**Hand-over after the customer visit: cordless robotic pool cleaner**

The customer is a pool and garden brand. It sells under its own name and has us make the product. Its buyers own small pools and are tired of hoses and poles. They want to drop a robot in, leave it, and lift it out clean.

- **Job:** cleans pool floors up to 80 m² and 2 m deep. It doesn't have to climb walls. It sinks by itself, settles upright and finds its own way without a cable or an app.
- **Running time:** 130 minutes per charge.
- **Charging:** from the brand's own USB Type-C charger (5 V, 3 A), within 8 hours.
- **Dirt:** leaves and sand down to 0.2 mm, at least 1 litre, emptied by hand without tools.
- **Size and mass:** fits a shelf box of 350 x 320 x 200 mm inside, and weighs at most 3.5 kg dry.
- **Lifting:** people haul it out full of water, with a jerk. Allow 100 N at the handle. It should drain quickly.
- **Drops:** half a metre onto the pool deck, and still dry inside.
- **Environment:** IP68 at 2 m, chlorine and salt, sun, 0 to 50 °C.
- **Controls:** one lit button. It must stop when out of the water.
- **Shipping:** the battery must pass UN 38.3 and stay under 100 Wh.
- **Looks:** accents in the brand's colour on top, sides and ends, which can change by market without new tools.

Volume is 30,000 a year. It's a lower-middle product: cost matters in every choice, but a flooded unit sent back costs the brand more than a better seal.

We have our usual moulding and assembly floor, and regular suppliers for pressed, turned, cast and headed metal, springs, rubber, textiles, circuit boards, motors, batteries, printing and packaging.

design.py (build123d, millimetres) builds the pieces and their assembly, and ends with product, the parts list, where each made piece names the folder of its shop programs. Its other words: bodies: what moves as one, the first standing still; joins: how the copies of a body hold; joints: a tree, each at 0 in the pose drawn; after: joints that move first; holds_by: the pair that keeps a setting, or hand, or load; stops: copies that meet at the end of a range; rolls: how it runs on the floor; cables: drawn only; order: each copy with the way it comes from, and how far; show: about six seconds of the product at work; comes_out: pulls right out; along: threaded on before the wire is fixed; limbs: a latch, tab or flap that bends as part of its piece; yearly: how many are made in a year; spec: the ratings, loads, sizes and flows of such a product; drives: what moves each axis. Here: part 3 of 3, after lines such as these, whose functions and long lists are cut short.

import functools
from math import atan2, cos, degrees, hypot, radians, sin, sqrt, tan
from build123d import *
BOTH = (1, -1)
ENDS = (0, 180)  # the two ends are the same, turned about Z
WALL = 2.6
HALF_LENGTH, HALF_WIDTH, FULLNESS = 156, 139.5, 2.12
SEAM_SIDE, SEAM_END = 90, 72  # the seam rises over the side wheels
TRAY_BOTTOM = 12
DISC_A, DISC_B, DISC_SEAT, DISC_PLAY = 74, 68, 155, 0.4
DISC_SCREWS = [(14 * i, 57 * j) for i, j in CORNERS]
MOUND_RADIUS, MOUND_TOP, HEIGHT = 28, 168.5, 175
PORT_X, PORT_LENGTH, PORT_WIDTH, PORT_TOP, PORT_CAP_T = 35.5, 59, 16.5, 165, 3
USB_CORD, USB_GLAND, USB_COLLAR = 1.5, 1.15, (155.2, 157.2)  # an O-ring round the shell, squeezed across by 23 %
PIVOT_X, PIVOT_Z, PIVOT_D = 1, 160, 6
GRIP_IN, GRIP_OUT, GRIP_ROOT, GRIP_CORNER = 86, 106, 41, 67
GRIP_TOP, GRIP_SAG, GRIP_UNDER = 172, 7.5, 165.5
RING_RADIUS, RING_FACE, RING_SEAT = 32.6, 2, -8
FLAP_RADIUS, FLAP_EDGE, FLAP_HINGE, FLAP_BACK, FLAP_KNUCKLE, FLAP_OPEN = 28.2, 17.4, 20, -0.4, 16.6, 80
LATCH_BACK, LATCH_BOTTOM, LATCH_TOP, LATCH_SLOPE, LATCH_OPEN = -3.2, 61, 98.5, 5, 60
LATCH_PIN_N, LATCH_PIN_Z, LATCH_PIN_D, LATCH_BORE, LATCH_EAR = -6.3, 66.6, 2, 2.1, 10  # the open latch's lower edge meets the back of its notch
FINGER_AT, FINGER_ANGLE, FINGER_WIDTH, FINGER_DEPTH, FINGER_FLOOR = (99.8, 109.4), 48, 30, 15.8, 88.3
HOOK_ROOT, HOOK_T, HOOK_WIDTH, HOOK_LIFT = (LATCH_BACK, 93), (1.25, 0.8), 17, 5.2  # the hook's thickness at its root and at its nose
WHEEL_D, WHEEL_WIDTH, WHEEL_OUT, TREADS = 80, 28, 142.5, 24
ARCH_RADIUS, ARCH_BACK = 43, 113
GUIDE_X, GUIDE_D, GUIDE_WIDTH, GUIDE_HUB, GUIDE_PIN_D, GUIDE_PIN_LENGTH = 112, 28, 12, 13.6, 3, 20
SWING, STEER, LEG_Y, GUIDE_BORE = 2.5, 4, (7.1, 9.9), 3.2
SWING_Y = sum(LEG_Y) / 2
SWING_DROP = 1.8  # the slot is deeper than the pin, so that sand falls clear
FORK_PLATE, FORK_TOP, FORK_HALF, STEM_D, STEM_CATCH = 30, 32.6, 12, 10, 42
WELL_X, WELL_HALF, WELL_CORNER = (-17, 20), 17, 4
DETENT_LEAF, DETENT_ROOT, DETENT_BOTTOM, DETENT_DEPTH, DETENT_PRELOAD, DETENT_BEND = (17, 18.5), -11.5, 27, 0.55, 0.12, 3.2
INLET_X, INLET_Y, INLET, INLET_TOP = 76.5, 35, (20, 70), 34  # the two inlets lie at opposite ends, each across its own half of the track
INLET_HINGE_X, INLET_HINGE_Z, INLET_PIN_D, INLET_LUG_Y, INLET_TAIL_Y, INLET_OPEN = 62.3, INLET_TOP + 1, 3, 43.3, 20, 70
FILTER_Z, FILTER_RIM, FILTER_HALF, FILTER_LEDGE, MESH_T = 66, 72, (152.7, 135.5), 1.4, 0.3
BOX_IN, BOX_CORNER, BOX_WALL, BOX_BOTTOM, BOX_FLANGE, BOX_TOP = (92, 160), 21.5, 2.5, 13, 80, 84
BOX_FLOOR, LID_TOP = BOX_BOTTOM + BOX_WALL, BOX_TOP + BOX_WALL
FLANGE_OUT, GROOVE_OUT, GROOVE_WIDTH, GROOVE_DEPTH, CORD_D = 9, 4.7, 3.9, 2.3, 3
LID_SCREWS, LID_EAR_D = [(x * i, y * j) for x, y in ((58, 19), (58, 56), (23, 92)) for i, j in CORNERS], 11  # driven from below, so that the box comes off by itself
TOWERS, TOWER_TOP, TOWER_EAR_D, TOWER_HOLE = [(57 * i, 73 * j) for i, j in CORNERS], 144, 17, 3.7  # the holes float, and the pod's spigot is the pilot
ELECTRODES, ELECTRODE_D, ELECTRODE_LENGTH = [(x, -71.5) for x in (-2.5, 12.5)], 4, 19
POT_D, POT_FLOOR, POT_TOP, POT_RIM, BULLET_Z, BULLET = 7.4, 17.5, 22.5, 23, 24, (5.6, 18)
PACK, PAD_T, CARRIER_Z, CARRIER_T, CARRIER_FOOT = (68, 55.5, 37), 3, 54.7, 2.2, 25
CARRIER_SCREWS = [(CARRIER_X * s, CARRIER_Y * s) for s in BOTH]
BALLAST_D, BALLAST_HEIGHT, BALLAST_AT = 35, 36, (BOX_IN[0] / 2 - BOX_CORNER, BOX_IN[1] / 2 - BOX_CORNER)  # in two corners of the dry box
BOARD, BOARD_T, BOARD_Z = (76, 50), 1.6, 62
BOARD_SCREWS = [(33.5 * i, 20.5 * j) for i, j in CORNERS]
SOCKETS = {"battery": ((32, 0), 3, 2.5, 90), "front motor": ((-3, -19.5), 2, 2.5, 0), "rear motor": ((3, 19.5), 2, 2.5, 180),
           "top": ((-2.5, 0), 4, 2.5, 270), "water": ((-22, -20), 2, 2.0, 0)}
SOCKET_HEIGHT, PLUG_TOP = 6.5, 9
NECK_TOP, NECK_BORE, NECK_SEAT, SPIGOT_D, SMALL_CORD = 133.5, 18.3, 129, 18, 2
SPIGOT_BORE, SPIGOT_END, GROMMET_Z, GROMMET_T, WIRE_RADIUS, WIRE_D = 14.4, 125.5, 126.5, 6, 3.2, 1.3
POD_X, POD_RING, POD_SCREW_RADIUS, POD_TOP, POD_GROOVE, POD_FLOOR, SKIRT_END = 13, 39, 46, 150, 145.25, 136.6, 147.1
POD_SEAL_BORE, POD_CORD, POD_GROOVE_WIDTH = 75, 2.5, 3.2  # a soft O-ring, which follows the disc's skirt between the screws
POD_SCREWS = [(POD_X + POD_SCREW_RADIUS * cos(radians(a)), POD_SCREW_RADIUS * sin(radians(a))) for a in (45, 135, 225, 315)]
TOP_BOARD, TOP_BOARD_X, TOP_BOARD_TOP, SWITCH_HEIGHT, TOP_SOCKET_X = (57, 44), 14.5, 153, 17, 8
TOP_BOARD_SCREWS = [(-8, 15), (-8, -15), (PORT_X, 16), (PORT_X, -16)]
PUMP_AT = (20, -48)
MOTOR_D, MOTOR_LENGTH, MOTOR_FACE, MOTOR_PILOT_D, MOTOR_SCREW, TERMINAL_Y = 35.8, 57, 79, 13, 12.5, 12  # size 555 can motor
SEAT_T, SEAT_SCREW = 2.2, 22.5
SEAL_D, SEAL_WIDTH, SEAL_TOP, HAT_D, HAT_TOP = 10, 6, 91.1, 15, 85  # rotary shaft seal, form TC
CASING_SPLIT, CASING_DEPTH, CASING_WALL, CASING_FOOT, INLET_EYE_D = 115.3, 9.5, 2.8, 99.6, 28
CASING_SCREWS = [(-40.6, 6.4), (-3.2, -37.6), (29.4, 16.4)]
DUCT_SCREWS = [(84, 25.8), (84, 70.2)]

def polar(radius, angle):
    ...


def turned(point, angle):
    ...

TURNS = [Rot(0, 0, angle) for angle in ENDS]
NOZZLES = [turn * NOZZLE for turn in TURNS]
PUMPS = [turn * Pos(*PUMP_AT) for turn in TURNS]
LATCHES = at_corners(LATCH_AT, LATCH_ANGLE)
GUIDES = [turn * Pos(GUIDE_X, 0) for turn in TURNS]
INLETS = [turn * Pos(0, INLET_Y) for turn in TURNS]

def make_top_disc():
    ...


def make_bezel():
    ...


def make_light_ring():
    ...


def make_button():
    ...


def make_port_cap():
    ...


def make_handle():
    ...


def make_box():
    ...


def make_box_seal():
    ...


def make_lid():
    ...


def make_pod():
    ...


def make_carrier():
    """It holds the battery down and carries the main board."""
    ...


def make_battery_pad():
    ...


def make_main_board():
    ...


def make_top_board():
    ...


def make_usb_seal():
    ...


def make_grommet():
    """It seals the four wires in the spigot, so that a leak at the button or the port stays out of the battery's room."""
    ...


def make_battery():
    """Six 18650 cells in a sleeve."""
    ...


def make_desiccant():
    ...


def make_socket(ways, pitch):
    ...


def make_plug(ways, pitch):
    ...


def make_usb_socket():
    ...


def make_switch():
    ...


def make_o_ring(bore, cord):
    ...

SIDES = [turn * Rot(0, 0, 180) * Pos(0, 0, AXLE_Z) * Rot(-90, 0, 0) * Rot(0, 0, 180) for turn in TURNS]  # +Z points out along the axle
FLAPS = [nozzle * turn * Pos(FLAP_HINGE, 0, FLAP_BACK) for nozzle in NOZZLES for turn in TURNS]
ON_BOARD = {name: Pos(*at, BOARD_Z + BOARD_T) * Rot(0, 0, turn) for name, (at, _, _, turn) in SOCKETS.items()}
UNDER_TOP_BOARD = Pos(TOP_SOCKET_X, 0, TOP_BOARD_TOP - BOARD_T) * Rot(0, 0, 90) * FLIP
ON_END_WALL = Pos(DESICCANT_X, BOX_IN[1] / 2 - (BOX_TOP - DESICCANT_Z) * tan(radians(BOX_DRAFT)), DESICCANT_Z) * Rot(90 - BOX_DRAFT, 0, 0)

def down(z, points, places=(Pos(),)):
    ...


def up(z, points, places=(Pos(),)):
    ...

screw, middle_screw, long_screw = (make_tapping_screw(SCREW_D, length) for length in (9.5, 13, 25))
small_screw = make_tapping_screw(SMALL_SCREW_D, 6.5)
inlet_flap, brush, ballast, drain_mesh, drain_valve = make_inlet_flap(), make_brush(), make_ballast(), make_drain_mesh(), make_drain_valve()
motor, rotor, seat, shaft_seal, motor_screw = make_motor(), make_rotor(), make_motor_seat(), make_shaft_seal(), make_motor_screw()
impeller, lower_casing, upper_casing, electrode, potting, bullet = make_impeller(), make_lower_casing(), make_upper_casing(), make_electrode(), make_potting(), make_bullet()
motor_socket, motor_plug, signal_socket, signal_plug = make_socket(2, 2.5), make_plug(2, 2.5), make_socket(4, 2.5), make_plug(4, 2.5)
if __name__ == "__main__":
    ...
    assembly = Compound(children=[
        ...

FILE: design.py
        Pos() * make_handle(),  # Handle-1
        Pos() * make_top_disc(),  # Top disc-1
        *[place * screw for place in up(DISC_SEAT - WALL, DISC_SCREWS)],  # Disc screw
        Pos() * make_bezel(),  # Button bezel-1
        Pos() * make_light_ring(),  # Light ring-1
        Pos() * make_button(),  # Button cap-1
        Pos(PORT_X, 0, PORT_TOP) * make_port_cap(),  # Port cap-1
        Pos(0, 0, TOP_BOARD_TOP - BOARD_T) * make_top_board(),  # Top board-1
        Pos(0, 0, TOP_BOARD_TOP) * make_switch(),  # Tact switch-1
        Pos(PORT_X, 0, TOP_BOARD_TOP) * make_usb_socket(),  # USB socket-1
        Pos(PORT_X, 0, sum(USB_COLLAR) / 2) * make_usb_seal(),  # USB O-ring-1
        *[place * small_screw for place in up(TOP_BOARD_TOP - BOARD_T, TOP_BOARD_SCREWS) + down(BOARD_Z + BOARD_T, BOARD_SCREWS)],  # Board screw
        Pos() * make_pod(),  # Control pod-1
        Pos(POD_X, 0, (POD_GROOVE + SKIRT_END) / 2) * make_o_ring(POD_SEAL_BORE, POD_CORD),  # Pod O-ring-1
        Pos(0, 0, GROMMET_Z) * make_grommet(),  # Wire grommet-1
        *[place * screw for place in up(POD_TOP - 2.4, POD_SCREWS)],  # Pod screw
        Pos(0, 0, NECK_SEAT + 1.3) * make_o_ring(SPIGOT_D - 0.5, SMALL_CORD),  # Neck O-ring-1
        Pos() * make_box(),  # Sealed box-1
        *[Pos(*at, BOX_BOTTOM) * electrode for at in ELECTRODES],  # Water electrode
        *[Pos(*at) * potting for at in ELECTRODES],  # Electrode potting
        *[Pos(*at, BULLET_Z) * bullet for at in ELECTRODES],  # Electrode receptacle
        *[turn * Pos(*BALLAST_AT, BOX_FLOOR) * ballast for turn in TURNS],  # Ballast
        Pos(0, 0, BOX_FLOOR) * make_battery(),  # Battery pack-1
        Pos(0, 0, CARRIER_Z - PAD_T) * make_battery_pad(),  # Battery pad-1
        Pos() * make_carrier(),  # Board carrier-1
        *[place * screw for place in down(CARRIER_FOOT + 2.2, CARRIER_SCREWS)],  # Carrier screw
        Pos(0, 0, BOARD_Z) * make_main_board(),  # Main board-1
        ON_BOARD["battery"] * make_socket(3, 2.5),  # Battery socket-1
        ON_BOARD["battery"] * make_plug(3, 2.5),  # Battery plug-1
        *[ON_BOARD[name] * motor_socket for name in ("front motor", "rear motor")],  # Motor socket
        *[ON_BOARD[name] * motor_plug for name in ("front motor", "rear motor")],  # Motor plug
        *[place * signal_socket for place in (ON_BOARD["top"], UNDER_TOP_BOARD)],  # Signal socket
        *[place * signal_plug for place in (ON_BOARD["top"], UNDER_TOP_BOARD)],  # Signal plug
        ON_BOARD["water"] * make_socket(2, 2.0),  # Electrode socket-1
        ON_BOARD["water"] * make_plug(2, 2.0),  # Electrode plug-1
        ON_END_WALL * make_desiccant(),  # Desiccant bag-1
        Pos(0, 0, BOX_TOP - GROOVE_DEPTH / 2) * make_box_seal(),  # Box O-ring-1
        Pos() * make_lid(),  # Box lid-1
        *[place * middle_screw for place in up(BOX_FLANGE, LID_SCREWS)],  # Lid screw
        *[place * screw for place in up(TOWER_TOP - 2.5, TOWERS)],  # Tower screw
        *[pump * Pos(0, 0, SEAL_TOP - SEAL_WIDTH) * shaft_seal for pump in PUMPS],  # Shaft seal
        *[pump * Pos(0, 0, MOTOR_FACE) * seat for pump in PUMPS],  # Motor seat
        *[pump * Pos(0, 0, MOTOR_FACE) * motor for pump in PUMPS],  # Pump motor
        *[pump * Pos(0, 0, MOTOR_FACE) * rotor for pump in PUMPS],  # Motor rotor
        *[place * motor_screw for place in down(MOTOR_FACE + SEAT_T, [(s * MOTOR_SCREW, 0) for s in BOTH], PUMPS)],  # Motor screw
        *[place * middle_screw for place in up(MOTOR_FACE, [(0, s * SEAT_SCREW) for s in BOTH], PUMPS)],  # Seat screw
        *[pump * lower_casing for pump in PUMPS],  # Lower pump casing
        *[pump * impeller for pump in PUMPS],  # Impeller
        *[pump * upper_casing for pump in PUMPS],  # Upper pump casing
        *[place * long_screw for place in down(CASING_SPLIT + 2.5, CASING_SCREWS, PUMPS)],  # Casing screw
        *[place * screw for place in down(CASING_SPLIT + 2.5, DUCT_SCREWS, PUMPS)],  # Duct screw
    ])


def named(piece, *numbers):
    return [f"{piece}-{n}" for n in numbers]


def point(place, *at):
    return [round(v, 3) for v in (place * Pos(*at)).position]


def way(place, *along):
    return [round(v, 5) for v in (place * Pos(*along)).position - place.position]


def made(folder, material, finish):
    return {"folder": folder, "material": material, "finish": finish}


def stainless(name):
    return {"bought": name, "material": "stainless steel 316", "finish": "stainless steel"}


def connector(name, grams):
    return {"bought": name, "material": "PA6", "finish": "white plastic", "grams": grams}


def put(copies, way_in=None, travel=0, **more):
    return {"put": copies if isinstance(copies, list) else [copies], **({"from": list(way_in), "travel": travel} if way_in else {}), **more}


def one_by_one(copies, way_in, travel):
    return [put(copy, way_in, travel) for copy in copies]


def hinge(name, on, place, at, axis, **more):
    return {"name": name, "type": "hinge", "on": on, "moves": name, "at": point(place, *at), "axis": way(place, *axis), **more}


def lead(d, colour, points, turn=0):
    """A wire inside the sealed room, through the points."""
    points = [turned(p, turn) for p in points]
    ways = [[b - a for a, b in zip(points[max(k - 1, 0)], points[min(k + 1, len(points) - 1)])] for k in range(len(points))]
    return {"d": d, "finish": f"{colour} plastic", "through": [["top", [round(v, 2) for v in p], [round(v / hypot(*w), 3) for v in w]] for p, w in zip(points, ways)]}


BLACK, TEAL = "#1b1b1d plastic", "#38b6bd plastic"
UP, DOWN = (0, 0, 1), (0, 0, -1)

PAIR, FOUR = (1, 2), (1, 2, 3, 4)
END_NAMES, SIDE_NAMES = ("front", "rear"), ("right", "left")
LATCH_COPIES = ["Left latch-1", "Right latch-1", "Left latch-2", "Right latch-2"]
MOTOR_NAME = "RS-555 brushed DC motor 12 V 23 W 3000 rpm 0.045 N m, ball bearings, stainless shaft, suppression capacitor, soldered leads"
PLUG_Z = BOARD_Z + BOARD_T + PLUG_TOP
TERMINAL_Z = MOTOR_FACE - MOTOR_LENGTH - 3


def plug_pin(name, k):
    at, ways, pitch, turn = SOCKETS[name]
    x, y = polar((k - (ways - 1) / 2) * pitch, turn)
    return at[0] + x, at[1] + y


def top_pin(k):
    return TOP_SOCKET_X, (k - 1.5) * SOCKETS["top"][2]


def motor_lead(k):
    (x, y), end = plug_pin("front motor", k), PUMP_AT[1] + (2 * k - 1) * TERMINAL_Y
    across, rise = -2.5 + 2 * k, -37 + 3 * k
    return [(PUMP_AT[0] - 2, end, TERMINAL_Z), (PUMP_AT[0] - 12, end, TERMINAL_Z), (across + 1, end * 0.8 + rise * 0.2, TERMINAL_Z + 7), (across, rise - 2, 48), (x, rise + 2, PLUG_Z),
            (x, y - 6.5, PLUG_Z + 7.5), (x, y - 0.3, PLUG_Z + 2), (x, y, PLUG_Z)]


def battery_lead(k):
    x, y = plug_pin("battery", k)
    return [(PACK[0] / 2, y, 40), (PACK[0] / 2 + 2, y, 40.3), (42, y, 48), (43, y, 62), (43, y, PLUG_Z + 1), (x + 5.5, y, PLUG_Z + 7.5), (x + 0.2, y, PLUG_Z + 2), (x, y, PLUG_Z)]


def electrode_lead(k):
    (x, y), (u, v), z = plug_pin("water", k), ELECTRODES[k], BULLET_Z + BULLET[1]
    return [(u, v, z), (u, v, z + 4), (u - 5 - 4 * k, v + 1, z + 12), (-10 + 3 * k, -58, 62), (x + 1, y - 15, PLUG_Z + 2), (x, y - 5.5, PLUG_Z + 7), (x, y - 0.3, PLUG_Z + 2), (x, y, PLUG_Z)]


def top_lead(k):
    """Its coil in the neck gives 165 mm of slack, so that it is plugged in with the box beside the lid."""
    (x, y), (u, v), end = plug_pin("top", k), top_pin(k), TOP_BOARD_TOP - BOARD_T - PLUG_TOP
    turn, hole = 135 + 90 * k, polar(WIRE_RADIUS, 225 + 90 * k)
    coil = [(*polar(6.5, turn + 90 * n), 84 + 1.6 * n) for n in range(21)]
    return [(x, y, PLUG_Z), (x, y, PLUG_Z + 3), *coil, *[(*hole, z) for z in (GROMMET_Z - 3, GROMMET_Z - 1, GROMMET_Z + GROMMET_T, GROMMET_Z + GROMMET_T + 0.5)], (u, v, end - 0.5), (u, v, end)]


product = {
    "name": "Cordless robotic pool cleaner",
    "yearly": 30000,
    "pieces": {  # the outer mouldings are of grades stabilised against sunlight
        "Tray": made("tray", "ABS", BLACK),
        "Brush strip": made("brush", "TPE", BLACK),
        "Drain mesh": made("drain_mesh", "fabric", "white fabric"),  # woven polyester, 180 micron
        "Drain valve": made("drain_valve", "silicone", "#2a2a2c rubber"),
        "Inlet flap": made("inlet_flap", "ABS", BLACK),
        "Side wheel": made("side_wheel", "PP", BLACK),
        "Wheel face": made("wheel_face", "ABS", TEAL),
        "Axle pin": made("axle", "stainless steel 316", "stainless steel"),
        "Guide fork": made("guide_fork", "acetal (POM)", BLACK),
        "Guide wheel": made("guide_wheel", "acetal (POM)", BLACK),
        "Guide pin": made("guide_pin", "stainless steel 316", "stainless steel"),
        "Left latch": made("left_latch", "PC-ABS", TEAL),
        "Right latch": made("right_latch", "PC-ABS", TEAL),
        "Filter frame": made("filter_frame", "PP", "dark grey plastic"),
        "Filter lip": made("filter_lip", "TPE", "black rubber"),
        "Filter mesh": made("filter_mesh", "fabric", "white fabric"),  # woven polyester, 180 micron
        "Dome": made("dome", "ABS", BLACK),
        "Oval insert": made("oval_insert", "ABS", TEAL),
        "Nozzle seat": made("nozzle_seat", "ABS", BLACK),
        "Nozzle ring": made("nozzle_ring", "ABS", BLACK),
        "Nozzle flap": made("nozzle_flap", "ABS", TEAL),
        "Handle": made("handle", "PC-ABS", TEAL),
        "Top disc": made("top_disc", "ABS", BLACK),
        "Button bezel": made("bezel", "ABS", BLACK),
        "Light ring": made("light_ring", "PC", "#2fa8ff plastic"),
        "Button cap": made("button", "silicone", "#9cc4dc rubber"),
        "Port cap": made("port_cap", "silicone", "#2a2a2c rubber"),
        "Top board": made("top_board", "FR4", "green plastic"),
        "Control pod": made("pod", "PC-ABS", "dark grey plastic"),
        "Sealed box": made("box", "PC-ABS", "dark grey plastic"),
        "Water electrode": made("electrode", "stainless steel 316", "stainless steel"),
        "Ballast": made("ballast", "mild steel S235", "zinc steel"),
        "Battery pad": made("battery_pad", "foam", "black foam"),
        "Board carrier": made("carrier", "PC-ABS", "light grey plastic"),
        "Main board": made("main_board", "FR4", "green plastic"),
        "Box lid": made("lid", "PC-ABS", "dark grey plastic"),
        "Motor seat": made("motor_seat", "PP-GF30", "light grey plastic"),
        "Lower pump casing": made("lower_casing", "ABS", "grey plastic"),
        "Upper pump casing": made("upper_casing", "ABS", "grey plastic"),
        "Impeller": made("impeller", "acetal (POM)", "white plastic"),
        "Pump motor": {"bought": MOTOR_NAME, "material": "steel", "finish": "zinc steel", "grams": 135,
                       "threads": [{"male": False, "d": 3, "pitch": 0.5, "from": [s * MOTOR_SCREW, 0, 0], "to": [s * MOTOR_SCREW, 0, -5]} for s in BOTH]},
        "Motor rotor": {"bought": MOTOR_NAME, "material": "stainless steel 316", "finish": "stainless steel", "grams": 85},  # only its shaft is stainless
        "Battery pack": {"bought": "lithium-ion battery pack 3S2P 18650, 11.1 V 5.2 Ah, with protection board, balancing and 100k thermistor", "finish": "blue plastic", "grams": 300},
        "Shaft seal": {"bought": "rotary shaft seal TC 3.175 x 10 x 6, FKM, with stainless garter spring, greased", "material": "rubber FKM", "finish": "brown rubber", "grams": 0.8},
        "Electrode potting": {"bought": "two-part polyurethane potting compound, Shore A 70", "material": "TPU", "finish": "black rubber", "grams": 0.2},
        "Wire grommet": {"bought": "four-hole ribbed wire seal 15.6 x 6, silicone", "material": "silicone", "finish": "red rubber", "grams": 1.1},
        "Desiccant bag": {"bought": "silica gel bag 3 g, self-adhesive", "finish": "white fabric", "grams": 3},
        "Tact switch": {"bought": "tactile switch 6 x 6 x 17, SMD, 5 N", "finish": "black plastic", "grams": 0.3},
        "USB socket": {"bought": "USB Type-C receptacle, 6 pins, upright, 7 high, sealed, with flange", "finish": "stainless steel", "grams": 0.8},
        "Battery socket": connector("JST XH header B3B-XH-A 3 A", 0.4),
        "Battery plug": connector("JST XH plug XHP-3 3 A", 0.3),
        "Motor socket": connector("JST XH header B2B-XH-A 3 A", 0.3),
        "Motor plug": connector("JST XH plug XHP-2 3 A", 0.2),
        "Signal socket": connector("JST XH header B4B-XH-A 3 A", 0.5),
        "Signal plug": connector("JST XH plug XHP-4 3 A", 0.3),
        "Electrode socket": connector("JST PH header B2B-PH 2 A", 0.2),
        "Electrode plug": connector("JST PH plug PHR-2 2 A", 0.1),
        "Electrode receptacle": connector("insulated crimp receptacle for 4 mm bullet", 0.8),
        "USB O-ring": {"bought": "O-ring 6.5 x 1.5, silicone", "material": "silicone", "finish": "red rubber", "grams": 0.05},
        "Box O-ring": {"bought": "O-ring 155 x 3, silicone", "material": "silicone", "finish": "red rubber", "grams": 4},
        "Pod O-ring": {"bought": "O-ring 75 x 2.5, silicone, 50 Shore A", "material": "silicone", "finish": "red rubber", "grams": 1.4},
        "Neck O-ring": {"bought": "ORING 17.5x2", "material": "silicone", "finish": "red rubber"},
        "Axle clip": stainless("DIN6799 5"),
        "Latch pin": stainless("ISO2338 2x28"),
        "Motor screw": stainless("ISO7045 M3x6"),  # with a nylon locking patch; the lid over its head also keeps it in
        "Board screw": stainless("TAPPING 2.2x6.5"),
        **{f"{name} screw": stainless("TAPPING 2.9x13") for name in ("Seat", "Lid")},
        "Casing screw": stainless("TAPPING 2.9x25"),
        **{f"{name} screw": stainless("TAPPING 2.9x9.5") for name in ("Insert", "Ring", "Disc", "Pod", "Carrier", "Tower", "Duct")},
    },
    "bodies": {
        "tray": ["Tray-1"],
        "top": ["Dome-1", "Top disc-1", "Button bezel-1", "Light ring-1", "Button cap-1", "Port cap-1", "Top board-1", "Tact switch-1", "USB socket-1", "USB O-ring-1", "Control pod-1", "Pod O-ring-1",
                "Neck O-ring-1", "Sealed box-1", "Battery pack-1", "Battery pad-1", "Board carrier-1", "Main board-1", "Battery socket-1", "Battery plug-1", "Electrode socket-1",
                "Electrode plug-1", "Desiccant bag-1", "Box O-ring-1", "Box lid-1", "Wire grommet-1",
                *[copy for piece, count in {"Oval insert": 2, "Insert screw": 4, "Nozzle seat": 2, "Nozzle ring": 2, "Ring screw": 4, "Disc screw": 4, "Board screw": 8, "Pod screw": 4, "Water electrode": 2,
                                            "Carrier screw": 2, "Motor socket": 2, "Motor plug": 2, "Signal socket": 2, "Signal plug": 2, "Lid screw": len(LID_SCREWS), "Tower screw": 4, "Shaft seal": 2,
                                            "Motor seat": 2, "Pump motor": 2, "Motor screw": 4, "Seat screw": 4, "Lower pump casing": 2, "Upper pump casing": 2, "Casing screw": 6,
                                            "Duct screw": 4, "Ballast": 2, "Electrode potting": 2, "Electrode receptacle": 2}.items() for copy in named(piece, *range(1, count + 1))]],
        "filter": ["Filter frame-1", "Filter mesh-1", "Filter lip-1"],
        "handle": ["Handle-1"],
        **{f"{end} impeller": [f"Motor rotor-{k}", f"Impeller-{k}"] for k, end in zip(PAIR, END_NAMES)},
        **{f"{side} wheel": [f"Side wheel-{k}", f"Wheel face-{k}", f"Axle pin-{k}", f"Axle clip-{k}"] for k, side in zip(PAIR, SIDE_NAMES)},
        **{f"{end} fork": [f"Guide fork-{k}"] for k, end in zip(PAIR, END_NAMES)},
        **{f"{end} guide wheel": [f"Guide wheel-{k}", f"Guide pin-{k}"] for k, end in zip(PAIR, END_NAMES)},
        **{f"{end} inlet flap": [f"Inlet flap-{k}"] for k, end in zip(PAIR, END_NAMES)},
        **{f"nozzle flap {k}": [f"Nozzle flap-{k}"] for k in FOUR},
        **{f"latch {k}": [latch] for k, latch in zip(FOUR, LATCH_COPIES)},
    },
    "joins": [
        ["Filter mesh-1", "Filter frame-1", "overmould"],
        ["Filter lip-1", "Filter frame-1", "overmould"],
        ["Button bezel-1", "Top disc-1", "weld"],  # ultrasonic
        ["Port cap-1", "Top disc-1", "press"],  # the ribbed anchor stays in, and the plug peels out for charging
        ["Desiccant bag-1", "Sealed box-1", "glue"], ["Battery pad-1", "Board carrier-1", "glue"],  # self-adhesive
        *[[part, "Top board-1", "solder"] for part in ("Tact switch-1", "USB socket-1", "Signal socket-2")],
        *[[part, "Main board-1", "solder"] for part in ("Battery socket-1", "Motor socket-1", "Motor socket-2", "Signal socket-1", "Electrode socket-1")],
        # The plugs hold by their friction locks and pull out by hand
        *[[f"{name} plug-{k}", f"{name} socket-{k}", "press"] for name, count in (("Battery", 1), ("Motor", 2), ("Signal", 2), ("Electrode", 1)) for k in range(1, count + 1)],
        *[join for k in PAIR for join in (
            [f"Brush strip-{k}", "Tray-1", "snap"], [f"Inlet flap-{k}", "Tray-1", "snap"], [f"Guide fork-{k}", "Tray-1", "snap"], [f"Guide pin-{k}", f"Guide wheel-{k}", "press"],
            [f"Wheel face-{k}", f"Side wheel-{k}", "snap"], [f"Axle pin-{k}", f"Side wheel-{k}", "press"], [f"Axle clip-{k}", f"Axle pin-{k}", "snap"],
            [f"Water electrode-{k}", "Sealed box-1", "overmould"], [f"Electrode potting-{k}", "Sealed box-1", "glue"], [f"Electrode potting-{k}", f"Water electrode-{k}", "glue"],
            [f"Electrode receptacle-{k}", f"Water electrode-{k}", "press"], [f"Ballast-{k}", "Sealed box-1", "glue"],
            [f"Shaft seal-{k}", "Box lid-1", "press"], [f"Impeller-{k}", f"Motor rotor-{k}", "press"])],
        ["Wire grommet-1", "Control pod-1", "press"], ["USB O-ring-1", "USB socket-1", "press"],
        *[[f"{piece}-{k}", "Tray-1", how] for piece, how in (("Latch pin", "snap"), ("Drain mesh", "glue"), ("Drain valve", "snap")) for k in FOUR],
    ],
    "joints": [
        *[hinge(f"latch {k}", "tray", place, (LATCH_PIN_N, 0, LATCH_PIN_Z), (0, 1, 0), range=[0, LATCH_OPEN], after={f"hook {k}": HOOK_LIFT}, holds_by=[latch, "Dome-1"])
          for k, place, latch in zip(FOUR, LATCHES, LATCH_COPIES)],
        {"name": "top", "type": "slide", "on": "tray", "moves": "top", "at": [0, 0, SEAM_SIDE], "axis": [0, 0, 1], "range": [0, 130], "comes_out": True, "holds_by": "hand",
         "after": {f"latch {k}": LATCH_OPEN for k in FOUR}},
        {"name": "filter", "type": "slide", "on": "tray", "moves": "filter", "at": [0, 0, FILTER_Z], "axis": [0, 0, 1], "range": [0, 40], "comes_out": True, "holds_by": "hand",
         "after": {**{f"latch {k}": LATCH_OPEN for k in FOUR}, "top": 130}},
        hinge("handle", "top", Pos(), (PIVOT_X, 0, PIVOT_Z), (0, -1, 0), range=[0, 90], holds_by="hand"),
        *[hinge(f"{end} impeller", "top", pump, (0, 0, MOTOR_FACE), DOWN) for end, pump in zip(END_NAMES, PUMPS)],
        *[hinge(f"nozzle flap {k}", "top", place, (0, 0, 0), (0, 1, 0), range=[0, FLAP_OPEN], holds_by="load") for k, place in zip(FOUR, FLAPS)],
        *[hinge(f"{end} inlet flap", "tray", inlet, (INLET_HINGE_X, 0, INLET_HINGE_Z), (0, -1, 0), range=[0, INLET_OPEN], holds_by="load") for end, inlet in zip(END_NAMES, INLETS)],
        *[hinge(f"{name} wheel", "tray", Pos(), point(side, 0, 0, ARCH_BACK + 5), (0, 1, 0)) for name, side in zip(SIDE_NAMES, SIDES)],
        *[hinge(f"{end} fork", "tray", guide, (0, 0, FORK_TOP + 4), UP, range=[-STEER, STEER], after={f"{end} detent": DETENT_BEND}, holds_by=[f"Guide fork-{k}", "Tray-1"])
          for k, end, guide in zip(PAIR, END_NAMES, GUIDES)],
        # Each guide wheel turns with its pin, and swings with it about the round hole of the fork
        *[{**hinge(f"{end} guide wheel", f"{end} fork", Pos(), point(guide, 0, SWING_Y, GUIDE_D / 2), (0, 1, 0)), "type": "ball", "holds_by": "load",
           "range": {"tilt": [-SWING, SWING], "lean": sorted((0, -s * SWING_DROP))}} for end, guide, s in zip(END_NAMES, GUIDES, BOTH)],
    ],
    "limbs": [
        *[{"name": f"hook {k}", "of": latch, "box": [[-16, -HOOK_WIDTH / 2 - 1, FINGER_FLOOR], [HOOK_ROOT[0] - 0.4, HOOK_WIDTH / 2 + 1, LATCH_TOP - 3]],
           "at": point(place, HOOK_ROOT[0] - 0.4, 0, HOOK_ROOT[1]), "axis": way(place, 0, 1, 0), "range": [0, HOOK_LIFT]} for k, place, latch in zip(FOUR, LATCHES, LATCH_COPIES)],
        *[{"name": f"{end} detent", "of": f"Guide fork-{k}", "box": [[DETENT_LEAF[0] - 1, DETENT_ROOT, DETENT_BOTTOM - 1], [WELL_X[1] + 2, 4, FORK_TOP + 1]],
           "at": point(guide, sum(DETENT_LEAF) / 2, DETENT_ROOT, FORK_PLATE), "axis": [0, 0, 1], "range": [0, DETENT_BEND]} for k, end, guide in zip(PAIR, END_NAMES, GUIDES)],
    ],
    "stops": [
        {"joint": "handle", "at": 0, "between": ["Handle-1", "Dome-1"]}, {"joint": "handle", "at": 90, "between": ["Handle-1", "Dome-1"]},
        *[{"joint": f"latch {k}", "at": LATCH_OPEN, "between": [latch, "Tray-1"]} for k, latch in zip(FOUR, LATCH_COPIES)],
        *[{"joint": f"nozzle flap {k}", "at": at, "between": [f"Nozzle flap-{k}", other]} for k in FOUR for at, other in ((0, f"Nozzle seat-{(k + 1) // 2}"), (FLAP_OPEN, f"Nozzle ring-{(k + 1) // 2}"))],
        *[{"joint": f"{end} inlet flap", "at": at, "between": [f"Inlet flap-{k}", "Tray-1"]} for k, end in zip(PAIR, END_NAMES) for at in (0, INLET_OPEN)],
        *[{"joint": f"{end} fork", "at": at, "between": [f"Guide fork-{k}", "Tray-1"]} for k, end in zip(PAIR, END_NAMES) for at in (-STEER, STEER)],
    ],
    # The peak is what the motor gives at the board's current limit of 3 A. The wheels roll freely: the jet pushes the robot.
    "drives": [{"joint": f"{end} impeller", "by": [f"Pump motor-{k}", f"Motor rotor-{k}"], "rated": 0.045, "peak": 0.075, "speed": 18000} for k, end in zip(PAIR, END_NAMES)],
    "rolls": {"along": [1, 0, 0], "wheels": [*[[f"{side} wheel", f"Side wheel-{k}"] for k, side in zip(PAIR, SIDE_NAMES)], *[[f"{end} guide wheel.turn", f"Guide wheel-{k}"] for k, end in zip(PAIR, END_NAMES)]]},
    # Rails:
    #   VBAT  11.1 V (12.6 V full), 1.7 A running, 3 A limit: battery pack, three leads (plus, thermistor, minus) to J1, fuse F1
    #   +3V3  3.3 V, 30 mA: regulator U2, for the controller U1, the inertial sensor U3 and the lamps
    #   VBUS  5 V, 2.5 A: USB socket on the top board, four-way lead through the neck to J4, fuse F2, three-cell charger U4, which gives VBAT 0.9 A up to 12.6 V
    # Loads and inputs:
    #   front pump motor: switch Q1 with freewheel diode D1, two leads to J2; rear pump motor: Q2 and D2, two leads to J3; one runs at a time, over the shunts R1 and R2
    #   button and blue lamps: top board, four-way lead to J4; the button stops the pumps
    #   water electrodes: two leads to J5; out of the water the pumps stop
    # The motors come with their leads soldered sideways to the tags
    "cables": [
        *[lead(1.6, colour, motor_lead(k), turn) for turn in ENDS for k, colour in enumerate(("red", "black"))],
        *[lead(1.6, colour, battery_lead(k)) for k, colour in enumerate(("red", "white", "black"))],
        *[lead(1.1, "blue", electrode_lead(k)) for k in range(2)],
        *[lead(WIRE_D, colour, top_lead(k)) for k, colour in enumerate(("red", "black", "yellow", "blue"))],
    ],
    "order": [
        put("Tray-1"),
        put(named("Drain mesh", *FOUR), UP, 70), put(named("Drain valve", *FOUR), DOWN, 25),
        put(named("Brush strip", *PAIR), DOWN, 20), put(named("Inlet flap", *PAIR), UP, 70),
        *[step for k, side, guide in zip(PAIR, SIDES, GUIDES) for step in (
            {"group": f"wheel {k}", "steps": [put(f"Side wheel-{k}"), put(f"Wheel face-{k}", way(side, *UP), 15), put(f"Axle pin-{k}", way(side, *DOWN), 30)]},
            put(f"@wheel {k}", way(side, *UP), 40), put(f"Axle clip-{k}", UP, 15),
            {"group": f"guide {k}", "steps": [put(f"Guide fork-{k}"), put(f"Guide wheel-{k}", DOWN, 30), put(f"Guide pin-{k}", way(guide, 0, 1, 0), 25)]},
            put(f"@guide {k}", DOWN, 45))],
        {"group": "filter", "steps": [put("Filter mesh-1"), put("Filter frame-1", UP, 20), put("Filter lip-1", UP, 10)]},  # the frame is moulded onto the mesh, and the lip onto the frame
        put("@filter", UP, 40),
        {"group": "top", "steps": [
            put("Dome-1"),
            put(named("Oval insert", *PAIR), UP, 35), put(named("Insert screw", *FOUR), DOWN, 30),
            *[step for k, nozzle in zip(PAIR, NOZZLES) for step in (
                put(f"Nozzle seat-{k}", way(nozzle, *DOWN), 30), *one_by_one(named("Nozzle flap", 2 * k - 1, 2 * k), way(nozzle, *UP), 25), put(f"Nozzle ring-{k}", way(nozzle, *UP), 30),
                put(named("Ring screw", 2 * k - 1, 2 * k), way(nozzle, *DOWN), 20))],
            put("Handle-1", path=[[0, 0, 3.2], [9, 0, 14], [0, 0, 15]]),
            {"group": "disc", "steps": [
                put("Top disc-1"), put("Button cap-1", UP, 20), put("Light ring-1", UP, 15), put("Button bezel-1", UP, 15), put("Port cap-1", UP, 15),
                {"group": "top board", "steps": [put("Top board-1"), put(["Tact switch-1", "USB socket-1"], UP, 10), put("Signal socket-2", DOWN, 10), put("USB O-ring-1", UP, 8)]},
                put("@top board", DOWN, 25), put(named("Board screw", *FOUR), DOWN, 15),
                put("Signal plug-2", DOWN, 15),  # on the open board; its lead hangs through the pod
                {"group": "pod", "steps": [put("Control pod-1"), put("Wire grommet-1", UP, 25), put("Pod O-ring-1", UP, 10)]},
                put("@pod", DOWN, 25), put(named("Pod screw", *FOUR), DOWN, 20)]},
            put("@disc", UP, 50), put(named("Disc screw", *FOUR), DOWN, 20),
            {"group": "pumps", "steps": [
                put("Box lid-1"), put(named("Shaft seal", *PAIR), DOWN, 15),
                *[step for k in PAIR for step in (
                    {"group": f"motor {k}", "steps": [put([f"Pump motor-{k}", f"Motor rotor-{k}"]), put(f"Motor seat-{k}", UP, 35), put(named("Motor screw", 2 * k - 1, 2 * k), UP, 15)]},
                    put(f"@motor {k}", DOWN, 65), put(named("Seat screw", 2 * k - 1, 2 * k), DOWN, 20))],
                put(named("Lower pump casing", *PAIR), UP, 55), put(named("Impeller", *PAIR), UP, 50),
                put(named("Upper pump casing", *PAIR), UP, 35), put(named("Casing screw", *range(1, 7)) + named("Duct screw", *FOUR), UP, 35),
                put("Neck O-ring-1", UP, 10)]},
            put("@pumps", DOWN, 90), put(named("Tower screw", *FOUR), DOWN, 70),
            {"group": "box", "steps": [
                put(named("Water electrode", *PAIR)), put("Sealed box-1", UP, 20),  # the box is moulded round the electrodes
                *[put(potting, in_place="poured") for potting in named("Electrode potting", *PAIR)], put(named("Electrode receptacle", *PAIR), UP, 65),
                put(named("Ballast", *PAIR), UP, 75), put("Battery pack-1", UP, 75), put("Desiccant bag-1", UP, 60),
                {"group": "carrier", "steps": [put("Board carrier-1"), put("Battery pad-1", DOWN, 35)]},
                put("@carrier", UP, 65), put(named("Carrier screw", *PAIR), UP, 70),
                {"group": "main board", "steps": [put("Main board-1"), put(["Battery socket-1", "Motor socket-1", "Motor socket-2", "Signal socket-1", "Electrode socket-1"], UP, 10)]},
                put("@main board", UP, 30), put(named("Board screw", 5, 6, 7, 8), UP, 30),
                # The plugs of the motors and of the top board hang from the lid, and go in while the open box is held beside it
                put(["Battery plug-1", "Motor plug-1", "Motor plug-2", "Signal plug-1", "Electrode plug-1"], UP, 25),
                put("Box O-ring-1", UP, 10)]},
            put("@box", DOWN, 75), put(named("Lid screw", *range(1, len(LID_SCREWS) + 1)), DOWN, 20)]},
        put("@top", UP, 100),
        *[step for k, place, latch in zip(FOUR, LATCHES, LATCH_COPIES) for step in (
            {"group": f"latch {k}", "steps": [put(latch), put(f"Latch pin-{k}", way(place, 0, 1, 0), 32)]},
            put(f"@latch {k}", path=[[0, 0, -6], way(place, 25, 0, 0)], turn={"at": point(place, LATCH_PIN_N, 0, LATCH_PIN_Z), "axis": way(place, 0, 1, 0), "angle": LATCH_OPEN - 10}))],
    ],
    "show": [
        {"light": True, "seconds": 0.4},
        {"move": {"rear impeller": 360, "nozzle flap 3": FLAP_OPEN, "nozzle flap 4": FLAP_OPEN, "front inlet flap": INLET_OPEN, "rear inlet flap": INLET_OPEN,
                  "front guide wheel.tilt": -SWING, "rear guide wheel.tilt": SWING}, "seconds": 0.5},
        {"move": {"rear impeller": 2160, "roll": 260}, "seconds": 1.6, "steady": True},
        {"move": {"front impeller": 360, "nozzle flap 3": 0, "nozzle flap 4": 0, "nozzle flap 1": FLAP_OPEN, "nozzle flap 2": FLAP_OPEN, "front guide wheel.tilt": SWING, "rear guide wheel.tilt": -SWING}, "seconds": 0.5},
        {"move": {"front impeller": 2160, "roll": 0}, "seconds": 1.6, "steady": True},
        {"move": {"nozzle flap 1": 0, "nozzle flap 2": 0, "front inlet flap": 0, "rear inlet flap": 0}, "seconds": 0.4},
        {"move": {"handle": 90}, "seconds": 0.8},
        {"move": {"handle": 0}, "seconds": 0.6},
    ],
    "spec": {
        "size": [2 * HALF_LENGTH, 2 * WHEEL_OUT, HEIGHT], "grams": 3000, "volts": 11.1, "watts": 23, "run_hours": 2.17, "ip": 68, "depth_m": 2, "use": "outdoor, wet", "celsius": [0, 50], "rpm": 3000,
        "flows": [{"of": "water", "in": turned((INLET_X, INLET_Y, TRAY_BOTTOM + 2), turn), "out": point(nozzle, 0, 0, RING_SEAT + 3), "bore": 16,
                   "open": {f"{end} inlet flap": INLET_OPEN, **{f"nozzle flap {n}": FLAP_OPEN for n in (2 * k - 1, 2 * k)}}} for k, end, turn, nozzle in zip(PAIR, END_NAMES, ENDS, NOZZLES)],
        # The robot full of water, lifted with a jerk: the pull is along the handle, which stands upright then
        "loads": [{"on": "Handle-1", "newtons": 100, "way": [1, 0, 0], "at": [GRIP_OUT - 10, 0, GRIP_TOP - 2]}],
    },
}
